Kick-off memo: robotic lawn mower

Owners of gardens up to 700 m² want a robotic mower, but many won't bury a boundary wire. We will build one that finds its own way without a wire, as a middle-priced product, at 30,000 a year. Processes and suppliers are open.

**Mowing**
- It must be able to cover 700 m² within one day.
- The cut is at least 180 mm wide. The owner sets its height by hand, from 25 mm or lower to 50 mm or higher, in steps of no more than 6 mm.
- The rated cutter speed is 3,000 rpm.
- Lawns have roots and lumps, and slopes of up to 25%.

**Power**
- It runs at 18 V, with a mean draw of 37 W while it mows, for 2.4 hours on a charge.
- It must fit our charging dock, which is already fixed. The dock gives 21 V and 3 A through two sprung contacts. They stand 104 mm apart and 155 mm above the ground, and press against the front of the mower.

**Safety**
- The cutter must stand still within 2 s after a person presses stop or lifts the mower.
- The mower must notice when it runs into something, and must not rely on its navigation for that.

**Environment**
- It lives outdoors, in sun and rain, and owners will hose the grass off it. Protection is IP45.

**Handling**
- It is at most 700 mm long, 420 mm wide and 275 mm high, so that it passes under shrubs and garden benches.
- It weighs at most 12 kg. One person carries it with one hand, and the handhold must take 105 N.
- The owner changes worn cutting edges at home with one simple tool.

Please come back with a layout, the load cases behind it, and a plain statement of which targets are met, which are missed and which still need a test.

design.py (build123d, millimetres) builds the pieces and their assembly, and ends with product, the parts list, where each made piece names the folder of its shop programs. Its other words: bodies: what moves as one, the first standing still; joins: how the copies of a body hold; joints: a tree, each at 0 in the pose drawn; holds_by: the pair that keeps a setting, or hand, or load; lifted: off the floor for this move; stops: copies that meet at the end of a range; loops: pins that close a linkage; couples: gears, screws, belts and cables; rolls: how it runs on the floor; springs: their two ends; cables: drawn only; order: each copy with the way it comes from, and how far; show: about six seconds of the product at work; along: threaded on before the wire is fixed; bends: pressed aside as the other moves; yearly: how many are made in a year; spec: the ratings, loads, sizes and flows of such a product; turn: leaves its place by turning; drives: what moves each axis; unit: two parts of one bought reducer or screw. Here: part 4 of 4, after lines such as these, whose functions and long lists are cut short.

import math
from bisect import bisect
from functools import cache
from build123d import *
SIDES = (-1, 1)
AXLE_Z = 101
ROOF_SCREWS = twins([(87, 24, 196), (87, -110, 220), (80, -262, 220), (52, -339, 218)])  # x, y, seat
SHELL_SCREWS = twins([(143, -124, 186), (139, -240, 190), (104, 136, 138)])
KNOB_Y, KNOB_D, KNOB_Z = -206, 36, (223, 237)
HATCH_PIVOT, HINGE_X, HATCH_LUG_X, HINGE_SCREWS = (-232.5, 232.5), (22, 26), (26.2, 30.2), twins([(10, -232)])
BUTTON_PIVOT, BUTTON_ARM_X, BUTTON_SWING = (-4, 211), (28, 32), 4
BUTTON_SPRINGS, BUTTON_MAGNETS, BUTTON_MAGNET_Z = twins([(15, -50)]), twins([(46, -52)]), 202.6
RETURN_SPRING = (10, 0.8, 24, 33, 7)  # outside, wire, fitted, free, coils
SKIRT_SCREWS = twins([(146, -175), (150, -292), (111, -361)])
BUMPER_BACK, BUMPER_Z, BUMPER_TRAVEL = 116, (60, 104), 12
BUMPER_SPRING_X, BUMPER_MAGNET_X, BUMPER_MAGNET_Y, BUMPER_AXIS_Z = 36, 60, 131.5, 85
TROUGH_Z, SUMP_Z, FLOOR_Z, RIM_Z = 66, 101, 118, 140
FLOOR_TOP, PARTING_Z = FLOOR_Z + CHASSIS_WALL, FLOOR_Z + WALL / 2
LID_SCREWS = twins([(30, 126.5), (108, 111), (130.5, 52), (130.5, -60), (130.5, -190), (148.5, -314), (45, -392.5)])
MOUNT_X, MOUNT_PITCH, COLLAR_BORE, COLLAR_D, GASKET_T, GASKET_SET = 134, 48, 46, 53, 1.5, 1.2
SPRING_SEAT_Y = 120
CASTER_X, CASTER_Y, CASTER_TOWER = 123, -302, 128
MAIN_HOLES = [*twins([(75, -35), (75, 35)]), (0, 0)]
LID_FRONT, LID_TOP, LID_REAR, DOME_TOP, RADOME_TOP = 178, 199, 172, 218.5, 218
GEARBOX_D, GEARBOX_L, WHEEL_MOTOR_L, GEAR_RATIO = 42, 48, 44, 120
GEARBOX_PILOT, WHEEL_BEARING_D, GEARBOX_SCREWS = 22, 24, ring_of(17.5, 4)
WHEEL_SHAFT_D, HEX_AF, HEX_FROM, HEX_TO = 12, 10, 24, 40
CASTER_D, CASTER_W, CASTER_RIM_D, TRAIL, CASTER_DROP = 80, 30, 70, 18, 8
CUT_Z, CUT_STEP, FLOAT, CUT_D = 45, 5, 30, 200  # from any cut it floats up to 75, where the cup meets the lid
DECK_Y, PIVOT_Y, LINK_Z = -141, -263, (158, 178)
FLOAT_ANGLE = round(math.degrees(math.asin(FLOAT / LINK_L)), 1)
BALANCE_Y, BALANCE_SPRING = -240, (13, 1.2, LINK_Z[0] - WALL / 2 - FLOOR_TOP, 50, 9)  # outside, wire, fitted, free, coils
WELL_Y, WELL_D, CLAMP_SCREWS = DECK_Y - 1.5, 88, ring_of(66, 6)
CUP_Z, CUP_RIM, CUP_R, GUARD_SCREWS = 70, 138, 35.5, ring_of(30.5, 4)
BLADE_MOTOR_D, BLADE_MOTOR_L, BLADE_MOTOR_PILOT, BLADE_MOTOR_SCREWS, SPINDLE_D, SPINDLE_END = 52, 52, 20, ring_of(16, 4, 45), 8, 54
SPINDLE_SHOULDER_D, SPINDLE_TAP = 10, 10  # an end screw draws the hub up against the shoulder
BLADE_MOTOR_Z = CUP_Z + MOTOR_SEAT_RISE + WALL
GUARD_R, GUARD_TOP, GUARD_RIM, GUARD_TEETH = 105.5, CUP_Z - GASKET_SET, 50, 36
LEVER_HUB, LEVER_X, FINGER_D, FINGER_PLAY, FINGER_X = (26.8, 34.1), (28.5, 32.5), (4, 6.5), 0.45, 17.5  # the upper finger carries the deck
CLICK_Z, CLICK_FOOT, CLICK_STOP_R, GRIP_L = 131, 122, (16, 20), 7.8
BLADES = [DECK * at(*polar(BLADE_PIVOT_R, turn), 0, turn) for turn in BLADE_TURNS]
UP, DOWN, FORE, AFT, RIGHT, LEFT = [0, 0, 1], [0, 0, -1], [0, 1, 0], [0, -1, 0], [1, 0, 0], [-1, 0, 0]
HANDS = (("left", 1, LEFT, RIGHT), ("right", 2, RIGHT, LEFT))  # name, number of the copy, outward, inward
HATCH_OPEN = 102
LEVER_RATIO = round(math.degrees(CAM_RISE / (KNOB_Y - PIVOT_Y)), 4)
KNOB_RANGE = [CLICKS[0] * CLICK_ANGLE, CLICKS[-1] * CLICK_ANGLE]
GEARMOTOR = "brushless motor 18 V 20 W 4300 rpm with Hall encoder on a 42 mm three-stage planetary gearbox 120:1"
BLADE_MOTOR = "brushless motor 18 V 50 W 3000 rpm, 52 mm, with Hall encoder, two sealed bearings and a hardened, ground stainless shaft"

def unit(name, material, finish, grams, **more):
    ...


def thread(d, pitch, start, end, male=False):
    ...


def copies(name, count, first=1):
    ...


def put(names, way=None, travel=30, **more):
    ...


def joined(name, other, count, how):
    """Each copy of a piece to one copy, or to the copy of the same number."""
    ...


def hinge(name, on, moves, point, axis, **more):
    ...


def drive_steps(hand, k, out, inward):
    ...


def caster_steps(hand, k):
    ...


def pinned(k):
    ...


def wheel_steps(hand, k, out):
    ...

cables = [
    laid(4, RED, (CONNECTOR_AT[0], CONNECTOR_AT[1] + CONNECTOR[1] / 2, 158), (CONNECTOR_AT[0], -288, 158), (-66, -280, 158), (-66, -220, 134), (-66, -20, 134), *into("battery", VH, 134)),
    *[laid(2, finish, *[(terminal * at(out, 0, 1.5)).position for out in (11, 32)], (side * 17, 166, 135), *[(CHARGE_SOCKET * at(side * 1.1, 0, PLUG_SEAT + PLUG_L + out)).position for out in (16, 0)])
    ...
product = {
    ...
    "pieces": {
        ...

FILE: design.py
        "Blade nut": {"bought": "ISO10511 M4", "finish": "stainless steel"},
        "Rain electrode": {"bought": "ISO10642 M3x12", "finish": "stainless steel"},
        "Electrode nut": {"bought": "ISO10511 M3", "finish": "stainless steel"},
        "Bumper buffer": {"bought": "FOOT 8x3", "finish": "black rubber"},
        "Shaft O ring": {"bought": "ORING 5.5x1.5"},
        "Stem O ring": {"bought": "ORING 16x1.5"},
        "Motor O ring": {"bought": "ORING 42x1.5"},
        "Hub washer": unit("large washer M4, 4.3 x 12 x 1", "stainless steel 304", "stainless steel", 0.8),
        "Bumper washer": unit("penny washer M4, 4.3 x 16 x 1", "stainless steel 304", "stainless steel", 1.5),
        **{name: unit(f"circular connector M8 A, {pins} pins, panel socket, rear mount, IP67, 30 V, {amps} A", "brass, nickel plated", "nickel", 5.8,
                      threads=[thread(10, 0.75, (0, 0, 0), (0, 0, 8), True), thread(8, 1, (0, 0, 1), (0, 0, 8))])
           for name, pins, amps in (("Lid socket", 4, 3), ("Keypad socket", 6, 1.5), ("Charging socket", 4, 3))},
        **{name: unit(f"circular cable plug M8 A, {pins} pins, {way}, moulded on, IP67, 30 V, {amps} A", "brass, nickel plated", "black plastic", 6, threads=[thread(8, 1, (0, 0, 0), (0, 0, 6.5), True)])
           for name, pins, way, amps in (("Cover plug", 4, "angled", 3), ("Keypad plug", 6, "angled", 1.5), ("Charging plug", 4, "straight", 3))},
        "Socket nut": unit("panel nut M10 x 0.75, 12 across flats", "brass, nickel plated", "nickel", 1, threads=[thread(10, 0.75, (0, 0, 0), (0, 0, 2.5))]),
        "Caster spacer": unit("shim ring 8 x 12 x 1.5", "stainless steel 304", "stainless steel", 0.7),
        "Caster bush": unit("flanged plain bush 8 x 10 x 10, flange 15, plastic", "filled pa6 with solid lubricant", "dark grey plastic", 0.55),
        "Shaft seal": unit("rotary shaft seal 12 x 22 x 7, type A, nbr", "rubber", "black rubber", 4.1),
        "Spindle seal": unit("rotary shaft seal 10 x 19 x 7, type AS, nbr, stainless garter spring", "rubber", "black rubber", 3.2),  # sprung lip toward the grass, grease between the lips
        "Battery connector": unit("blind-mate battery connector, 3 poles, 15 A, with floating contacts and a side lead", "PA6", "black plastic", 6),
        "Pressure vent": unit("push-in pressure vent with PTFE membrane, 32 mm hole, 16 l/min at 12 mbar", "PA6", "black plastic", 9),
        "Wheel gearbox": unit(GEARMOTOR, "steel", "steel", 270, threads=[thread(3, 0.5, (x, y, 0), (x, y, -9)) for x, y in GEARBOX_SCREWS]),
        "Wheel gearbox output": unit(GEARMOTOR, "steel", "steel", 95, threads=[thread(6, 1, (0, 0, HEX_TO), (0, 0, HEX_TO - 15))]),
        "Wheel motor": unit(GEARMOTOR, "steel", "blackened steel", 200),
        "Wheel motor rotor": unit(GEARMOTOR, "steel", "steel", 75),
        "Blade motor": unit(BLADE_MOTOR, "steel", "aluminium", 370, threads=[thread(4, 0.7, (x, y, 0), (x, y, 8)) for x, y in BLADE_MOTOR_SCREWS]),
        "Blade motor rotor": unit(BLADE_MOTOR, "steel", "steel", 150, threads=[thread(4, 0.7, (0, 0, z), (0, 0, z + SPINDLE_TAP)) for z in [SPINDLE_END - BLADE_MOTOR_Z]]),
        "Battery": unit("lithium-ion battery pack 18 V 6 Ah 108 Wh, 5S2P 18650, with protection board and thermistor", "ABS", "blue plastic", 830),
        "Stereo camera": unit("sealed stereo camera module, 60 mm baseline, USB, 5 V 1.5 W", "aluminium", "black paint", 55),
        "Radio module": unit("4G, Wi-Fi and Bluetooth radio module with antennas, potted in its case, IP67, USB, 5 V 2 W", "PC", "black plastic", 18),
        "Satellite antenna": unit("active RTK GNSS patch antenna on a 64 mm ground plane, with receiver, 3.3 V", "FR4", "beige", 55),
        "Keypad": unit("membrane keypad with four keys and status lamp", "PET", "black plastic", 9),
        "Vision processor": unit("vision processor 10 TOPS 5 W with memory, lidded BGA 21 x 21", "copper", "nickel", 8),
        "Thermal pad": unit("thermal pad 21 x 21 x 2, 5 W/mK, self-adhesive", "rubber", "pink rubber", 2.6),
    },
    "bodies": {
        "chassis": ["Chassis tub-1"],
        **{f"{hand} wheel": [f"{part}-{k}" for part in ("Wheel gearbox output", "Wheel bearing inner ring", "Wheel rim", "Wheel tyre", "Wheel cover", "Wheel washer", "Wheel screw, thread lock", "Hub cap")] for hand, k, *_ in HANDS},
        **{f"{hand} rotor": [f"Wheel motor rotor-{k}"] for hand, k, *_ in HANDS},
        **{f"{hand} caster": [f"{part}-{k}" for part in ("Caster fork", "Caster stem", "Fork pin", "Stem clip", "Lift magnet", "Caster axle")]
           + [copy for part in ("Caster bearing inner ring", "Caster spacer", "Axle clip") for copy in copies(part, 2, 2 * k - 1)] for hand, k, *_ in HANDS},
        **{f"{hand} caster wheel": [f"Caster rim-{k}", f"Caster tyre-{k}", *copies("Caster bearing outer ring", 2, 2 * k - 1)] for hand, k, *_ in HANDS},
        "lower link": ["Deck link-1"],
        "upper link": ["Deck link-2"],
        "deck": ["Motor cup-1", "Spindle seal-1", "Motor O ring-1", "Blade motor-1", "Blade guard-1", *copies("Blade motor screw, thread lock", 4), *copies("Guard screw", len(GUARD_SCREWS)), *copies("Link pin", 2, 3), *copies("Link clip", 2, 3)],
        "disc": ["Blade motor rotor-1", "Disc hub-1", "Hub set screw, thread lock-1", "Hub washer-1", "Hub screw, thread lock-1", "Cutting disc-1", *copies("Disc screw, thread lock", 3),
                 *copies("Blade screw", 3), *copies("Blade nut", 3)],
        **{f"blade {k}": [f"Blade-{k}"] for k in (1, 2, 3)},
        "height lever": ["Height lever-1"],
        "knob": ["Height cam-1", "Detent wheel-1", "Height shaft-1", "Shaft clip-1", "Shaft O ring-1", "Height knob-1"],
        "hatch": ["Hatch-1", "Catch magnet-2", *copies("Hatch pin", 2)],
        "stop button": ["Stop button-1", *copies("Button pin", 2), *copies("Button magnet", 2)],
        "bumper": ["Bumper-1", *copies("Bumper magnet", 2), *copies("Bumper buffer", 2)],
    },
    "joins": [
        *joined("Wheel tyre", "Wheel rim", 2, "press"), *joined("Caster tyre", "Caster rim", 2, "overmould"), *joined("Hub cap", "Wheel cover", 2, "snap"),
        *joined("Wheel bearing outer ring", "Motor mount", 2, "press"), *joined("Wheel bearing inner ring", "Wheel gearbox output", 2, "press"), *joined("Shaft seal", "Motor mount", 2, "press"),
        ["Spindle seal-1", "Motor cup-1", "press"],
        *[[f"Caster bearing outer ring-{n}", f"Caster rim-{(n + 1) // 2}", "press"] for n in range(1, 5)], *joined("Caster bush", "Chassis tub-1", 4, "press"),
        *joined("Fork pin", "Caster stem", 2, "press"), *joined("Caster stem", "Caster fork", 2, "press"), *joined("Lift magnet", "Caster stem", 2, "glue"),
        *joined("Contact terminal", "Charging contact", 2, "solder"), *joined("Bumper buffer", "Bumper-1", 2, "glue"),
        *joined("Hatch pin", "Hatch-1", 2, "press"), *joined("Button pin", "Stop button-1", 2, "press"), *joined("Button magnet", "Stop button-1", 2, "glue"),
        *joined("Bumper magnet", "Bumper-1", 2, "glue"), *joined("Battery pad", "Battery-1", 2, "glue"), *joined("Blade nut", "Cutting disc-1", 3, "press"),
        ["Catch magnet-1", "Roof panel-1", "glue"], ["Catch magnet-2", "Hatch-1", "glue"], ["Keypad-1", "Roof panel-1", "glue"], ["Tail band-1", "Shell-1", "glue"],
        ["Camera window-1", "Pod hood-1", "glue"], ["Antenna window-1", "Pod cap-1", "glue"], ["Pressure vent-1", "Chassis lid-1", "snap"],
        ["Vision processor-1", "Vision board-1", "solder"], ["Thermal pad-1", "Vision processor-1", "glue"], *[[f"{part}-1", "Height shaft-1", "press"] for part in ("Height cam", "Detent wheel", "Height knob")],
    ],
    "joints": [
        *[joint for hand, k, out, _ in HANDS for joint in (
            hinge(f"{hand} wheel", "chassis", f"{hand} wheel", (out[0] * (MOUNT_X + 7), 0, AXLE_Z), LEFT),
            hinge(f"{hand} rotor", "chassis", f"{hand} rotor", (out[0] * (MOUNT_X - 70), 0, AXLE_Z), LEFT),
            {"name": f"{hand} caster", "type": "turn-slide", "on": "chassis", "moves": f"{hand} caster", "at": [out[0] * CASTER_X, CASTER_Y, 115], "axis": UP,
             "range": {"slide": [-CASTER_DROP, 0], "turn": [-180, 180]}, "lifted": True, "holds_by": "load"},  # it swivels without end
            hinge(f"{hand} caster wheel", f"{hand} caster", f"{hand} caster wheel", (out[0] * CASTER_X, CASTER_Y - TRAIL, CASTER_D / 2), LEFT))],
        hinge("height knob", "chassis", "knob", (0, KNOB_Y, CLICK_Z), UP, range=KNOB_RANGE, holds_by=["Detent spring-1", "Detent wheel-1"],
              after={"deck float": 0}),  # it turns at any float, with the deck on its arm or not
        hinge("cutting height", "chassis", "height lever", (LEVER_X[0], PIVOT_Y, LINK_Z[0]), RIGHT),
        hinge("deck float", "height lever", "lower link", (0, PIVOT_Y, LINK_Z[0]), RIGHT, range=[0, FLOAT_ANGLE], holds_by="load"),  # this is the float from a cut of 45; from any other it ends at the same stop
        hinge("upper link", "chassis", "upper link", (0, PIVOT_Y, LINK_Z[1]), RIGHT),
        hinge("deck", "lower link", "deck", (0, DECK_Y, LINK_Z[0]), LEFT),
        hinge("cutting disc", "deck", "disc", (0, DECK_Y, BLADE_MOTOR_Z + 17), UP),
        *[hinge(f"blade {k + 1}", "disc", f"blade {k + 1}", (place.position.X, place.position.Y, CUT_Z), UP) for k, place in enumerate(BLADES)],
        hinge("hatch", "chassis", "hatch", (0, *HATCH_PIVOT), RIGHT, range=[0, HATCH_OPEN], holds_by="hand"),  # its magnets hold it shut, its weight past the upright holds it open
        hinge("stop button", "chassis", "stop button", (0, *BUTTON_PIVOT), RIGHT, range=[0, BUTTON_SWING]),
        {"name": "bumper", "type": "slide", "on": "chassis", "moves": "bumper", "at": [0, 150, 102], "axis": AFT, "range": [0, BUMPER_TRAVEL]},
    ],
    "loops": [{"between": ["upper link", "deck"], "at": [0, DECK_Y, LINK_Z[1]], "axis": RIGHT}],
    "couples": [
        *[{"follows": f"{hand} rotor", "drive": f"{hand} wheel", "ratio": GEAR_RATIO, "between": [f"Wheel motor rotor-{k}", f"Wheel gearbox output-{k}"], "unit": True} for hand, k, *_ in HANDS],
        {"follows": "cutting height", "drive": "height knob", "ratio": LEVER_RATIO, "between": ["Height lever-1", "Height cam-1"]},
    ],
    "stops": [
        *[{"joint": "height knob", "at": end, "between": ["Detent wheel-1", "Chassis tub-1"]} for end in KNOB_RANGE],
        {"joint": "deck float", "at": 0, "between": ["Deck link-1", "Height lever-1"]}, {"joint": "deck float", "at": FLOAT_ANGLE, "between": ["Motor cup-1", "Chassis lid-1"]},
        {"joint": "hatch", "at": 0, "between": ["Hatch-1", "Roof panel-1"]}, {"joint": "hatch", "at": HATCH_OPEN, "between": ["Hatch-1", "Hatch hinge-1"]},
        {"joint": "stop button", "at": 0, "between": ["Stop button-1", "Roof panel-1"]}, {"joint": "stop button", "at": BUTTON_SWING, "between": ["Stop button-1", "Chassis lid-1"]},
        *[{"joint": "bumper", "at": end, "between": ["Bumper-1", "Chassis tub-1"]} for end in (0, BUMPER_TRAVEL)],
        *[stop for hand, k, *_ in HANDS for stop in ({"joint": f"{hand} caster.slide", "at": 0, "between": [f"Caster fork-{k}", f"Caster bush-{2 * k - 1}"]},
                                                     {"joint": f"{hand} caster.slide", "at": -CASTER_DROP, "between": [f"Stem clip-{k}", f"Caster bush-{2 * k}"]})],
    ],
    "springs": [
        {"copy": "Balance spring-1", "from": ["chassis", [0, BALANCE_Y, FLOOR_TOP]], "to": ["lower link", [0, BALANCE_Y, FLOOR_TOP + BALANCE_SPRING[2]]]},
        {"copy": "Bellows-1", "from": ["chassis", [0, WELL_Y, FLOOR_Z]], "to": ["deck", [0, DECK_Y, GUARD_TOP]]},  # a seal that folds, with little force
        *[{"copy": f"Button spring-{k + 1}", "from": ["chassis", [x, y, LID_TOP]], "to": ["stop button", [x, y, LID_TOP + RETURN_SPRING[2]]]} for k, (x, y) in enumerate(BUTTON_SPRINGS)],
        *[{"copy": f"Bumper spring-{k + 1}", "from": ["chassis", [side * BUMPER_SPRING_X, SPRING_SEAT_Y, BUMPER_AXIS_Z]],
           "to": ["bumper", [side * BUMPER_SPRING_X, SPRING_SEAT_Y + RETURN_SPRING[2], BUMPER_AXIS_Z]]} for k, side in enumerate(SIDES)],
    ],
    "bends": [["Detent spring-1", "Detent wheel-1"], *[[buffer, "Chassis tub-1"] for buffer in copies("Bumper buffer", 2)]],
    "drives": [
        *[{"joint": f"{hand} wheel", "by": [f"Wheel motor-{k}", f"Wheel motor rotor-{k}"], "rated": 2.5, "peak": 4.5, "speed": 216} for hand, k, *_ in HANDS],
        {"joint": "cutting disc", "by": ["Blade motor-1", "Blade motor rotor-1"], "rated": 0.15, "peak": 0.35, "speed": 18000},
    ],
    # Rails
    #   18 V (15 to 21), 8 A, fused at 10 A: battery pack, by its connector, the battery cable and the main switch, two transistors that the power key closes and the controller holds
    #   the dock charges at 21 V, 3 A through the contacts, two pins a pole of the charging socket, a 4 A fuse, a diode and the main switch, which opens on a full, cold or hot pack
    #   5 V, 3 A: TPS54302 on the main board, for the motors' Hall encoders and, by the vision cable, for vision board, camera and radio
    #   3.3 V, 0.6 A: an AP2112K each on main and vision board, for controller, inertial sensor, Hall boards, keypad and satellite receiver
    #   1.1 V, 6 A and 1.8 V, 0.6 A: step-down converter and AP2112K on the vision board, for the processor and its memory
    # Motors, each on a DRV8316 (8 A peak) of the main board, by one eight-core cable with its Hall encoder
    #   left and right wheel: 1.1 A rated, 2 A peak; their bridges brake by shorting the phases, with 6 A at most
    #   cutting disc: 2.8 A rated, 6.5 A peak; its bridge lets go, and three diodes and a 2 ohm resistor brake it in 1.8 s, with 6.4 A at most
    # Inputs of the controller
    #   stop button: two Hall boards, each by three wires; either one trips the stop latch, and all three motors brake until the start key is worked, whatever the controller does
    #   lift: a Hall board over each caster stem, each by three wires; bumper: two linear Hall sensors on the main board; tilt, and a nose that rises: its LSM6DS3
    #   the magnets of stop button and casters point their north poles at the Hall boards; too strong or too weak a field, or a broken wire, reads as stop
    #   rain: two electrodes, by two wires; keypad: by a six-core lead; the pack's thermistor: in the battery cable
    # Inputs of the vision board: stereo camera and radio module by four-core USB cables, satellite antenna by a four-core serial cable
    # The leads of keypad, rain sensor, camera and radio are screwed into M8 sockets on the lid, and go on from there inside
    "cables": cables,
    "rolls": {"along": FORE, "wheels": [wheel for hand, k, *_ in HANDS for wheel in ([f"{hand} wheel", f"Wheel tyre-{k}"], [f"{hand} caster wheel", f"Caster tyre-{k}"])]},
    "order": [
        put("Chassis tub-1"), put(["Caster bush-1", "Caster bush-3"], DOWN), put(["Caster bush-2", "Caster bush-4"], UP), put("Battery connector-1", UP), put(copies("Connector screw", 2), UP),
        *[step for hand in HANDS for step in drive_steps(*hand)],
        put("Skirt-1", DOWN, 60), put(copies("Skirt screw", len(SKIRT_SCREWS)), DOWN, 70), put("Main board-1", UP, 70), put(copies("Main board screw", len(MAIN_HOLES)), UP, 70),
        put("Charging socket-1", AFT, 20), put("Socket nut-5", FORE, 12), put("Charging plug-1", FORE, 12),
        *[step for hand, k, *_ in HANDS for step in ({"group": f"{hand} contact", "steps": [put(f"Charging contact-{k}"), put(f"Contact terminal-{k}", UP)]}, put(f"@{hand} contact", UP, 45))],
        put(copies("Contact screw", 2), UP, 45),
        *[step for hand, k, *_ in HANDS for step in caster_steps(hand, k)], put(copies("Stem O ring", 2), UP), put(copies("Stem cap", 2), UP),
        put(copies("Hall board", 2), UP), put(copies("Hall board screw", 2), UP),
        put("Detent wheel-1", UP), put("Detent spring-1", UP), put("Detent screw-1", UP), put("Balance spring-1", UP, 50),
        {"group": "spindle", "steps": [put("Motor cup-1"), put("Spindle seal-1", UP, 125), put("Motor O ring-1", UP, 125),
                                       put(["Blade motor-1", "Blade motor rotor-1"], UP, 135), put(copies("Blade motor screw, thread lock", 4), DOWN),  # a fitting sleeve leads the shaft through the lips
                                       put("Disc hub-1", DOWN), put("Hub washer-1", DOWN), put("Hub screw, thread lock-1", DOWN), put("Hub set screw, thread lock-1", RIGHT)]},
        {"group": "height shaft", "steps": [put("Height shaft-1"), put("Shaft clip-1", LEFT, 15), put("Shaft O ring-1", UP)]},
        {"group": "deck", "steps": [put("Link bracket-1"), put("Height lever-1", UP, 60), put("Deck link-1", UP, 90), *pinned(1), put("Deck link-2", UP, 70), *pinned(2),
                                    put("@spindle", FORE, 60), *pinned(3), *pinned(4)]},
        put("@deck", UP, 140), put(copies("Bracket screw", 4), UP, 60), put("Height cam-1", path=[[-7, 0, 0], [0, 0, 60]]), put("@height shaft", UP, 60),
        put("Bellows-1", DOWN, 80), put("Bellows clamp-1", DOWN, 80), put(copies("Clamp screw", len(CLAMP_SCREWS)), DOWN, 80), put("Blade guard-1", DOWN), put(copies("Guard screw", len(GUARD_SCREWS)), DOWN),
        {"group": "vision", "steps": [put("Vision board-1"), put("Vision processor-1", UP), put("Thermal pad-1", UP)]},
        {"group": "lid", "steps": [
            put("Chassis lid-1"), put([*copies("Lid socket", 3), "Keypad socket-1"], DOWN, 70), put(copies("Socket nut", 4), UP), put("Pressure vent-1", UP), put("Lid seal-1", DOWN),
            put("Sink gasket-1", UP), put("Heat sink-1", UP, 45), put(copies("Sink screw", 4), UP, 45), put("@vision", DOWN, 45),
            put(copies("Vision board screw, thread lock", 4), DOWN, 45), put(copies("Hall board", 2, 3), DOWN, 60), put(copies("Hall board screw", 2, 3), DOWN, 60),
            put("Satellite antenna-1", DOWN, 90), put(copies("Antenna screw", 2), DOWN, 90)]},
        put("@lid", UP, 100), put(copies("Lid screw", len(LID_SCREWS)), UP),
        {"group": "battery", "steps": [put("Battery-1"), put(copies("Battery pad", 2), UP)]},
        put("@battery", DOWN, 60), put("Door gasket-1", DOWN), put("Battery door-1", DOWN), put(copies("Door screw", 4), DOWN),
        put(copies("Button spring", 2), UP),
        {"group": "pod", "steps": [put("Pod hood-1"), put("Camera window-1", FORE), put("Stereo camera-1", path=[[0, -3, 0], [0, 0, -50]]), put(copies("Module screw", 2), DOWN, 45)]},
        {"group": "pod cap", "steps": [put("Pod cap-1"), put("Antenna window-1", UP), put("Radio module-1", DOWN), put(copies("Module screw", 2, 3), DOWN)]},
        {"group": "hatch", "steps": [put("Hatch-1"), put("Catch magnet-2", DOWN), put("Hatch hinge-1", DOWN), *[put(f"Hatch pin-{k}", path=[[12 * out[0], 0, 0], [0, 0, -35]]) for _, k, out, _ in HANDS]]},
        {"group": "stop button", "steps": [put("Stop button-1"), put(copies("Button magnet", 2), DOWN)]},
        {"group": "roof", "steps": [
            put("Roof panel-1"), put("Keypad-1", UP), put("Catch magnet-1", DOWN), put("@hatch", UP, 45), put(copies("Hinge screw", 2), DOWN),
            put("@stop button", DOWN, 50), put("Button pin-1", RIGHT, 20), put("Button pin-2", LEFT, 20), put("@pod", UP, 50), put("@pod cap", UP, 40), put(copies("Pod screw", 4), DOWN, 45)]},
        {"group": "cover", "steps": [
            put("Shell-1"), put("Tail band-1", AFT, 40), put("Rain sensor pad-1", UP), put(copies("Rain electrode", 2), UP), put(copies("Rain terminal", 2), DOWN, 120),
            put(copies("Electrode nut", 2), DOWN, 120), put("@roof", UP, 70), put(copies("Roof screw", len(ROOF_SCREWS)), DOWN, 120)]},
        put([*copies("Cover plug", 3), "Keypad plug-1"], UP), put("@cover", UP, 140), put(copies("Shell screw", len(SHELL_SCREWS)), DOWN, 90),
        put("Height knob-1", UP, 30, aside={copy: [0, 0, 80] for copy in ("Hatch-1", "Catch magnet-2", *copies("Hatch pin", 2))}),  # the hatch is swung open for this, not taken off
        {"group": "bumper", "steps": [put("Bumper-1"), put(copies("Bumper magnet", 2), AFT), put(copies("Bumper buffer", 2), AFT)]},
        put("@bumper", DOWN, 50), put(copies("Bumper spring", 2), DOWN, 40), put(copies("Bumper washer", 3), DOWN, 50), put(copies("Bumper screw", 3), DOWN, 60),
        {"group": "disc", "steps": [put("Cutting disc-1"), put(copies("Blade nut", 3), UP), put(copies("Blade", 3), DOWN), put(copies("Blade screw", 3), DOWN)]},
        put("@disc", DOWN), put(copies("Disc screw, thread lock", 3), DOWN),
        *[step for hand, k, out, _ in HANDS for step in wheel_steps(hand, k, out)],
    ],
    "show": [
        {"move": {"hatch": HATCH_OPEN}, "seconds": 0.7},
        {"move": {"height knob": KNOB_RANGE[0], "deck float": 0}, "seconds": 0.9},
        {"move": {"hatch": 0}, "seconds": 0.6},
        {"move": {"cutting disc": 1080, "roll": 250, "deck float": FLOAT_ANGLE}, "seconds": 1.1, "steady": True},
        {"move": {"cutting disc": 2160, "roll": 500, "deck float": 0}, "seconds": 1.1, "steady": True},
        {"move": {"cutting disc": 2520, "bumper": BUMPER_TRAVEL}, "seconds": 0.3},
        {"move": {"cutting disc": 3600, "bumper": 0, "roll": 200, "left caster.turn": 180, "right caster.turn": -180}, "seconds": 1.2},
        {"move": {"stop button": BUTTON_SWING}, "seconds": 0.3},
        {"move": {"stop button": 0}, "seconds": 0.3},
    ],
    "spec": {"size": [380, 621, 247], "grams": 10550, "volts": 18, "watts": 37, "ip": 45, "run_hours": 2.4, "rpm": 3000, "use": "outdoor, wet",
             "loads": [{"on": "Shell-1", "newtons": 105, "way": UP, "at": [0, -406, 107]}]},  # carried by the grip at its tail
}
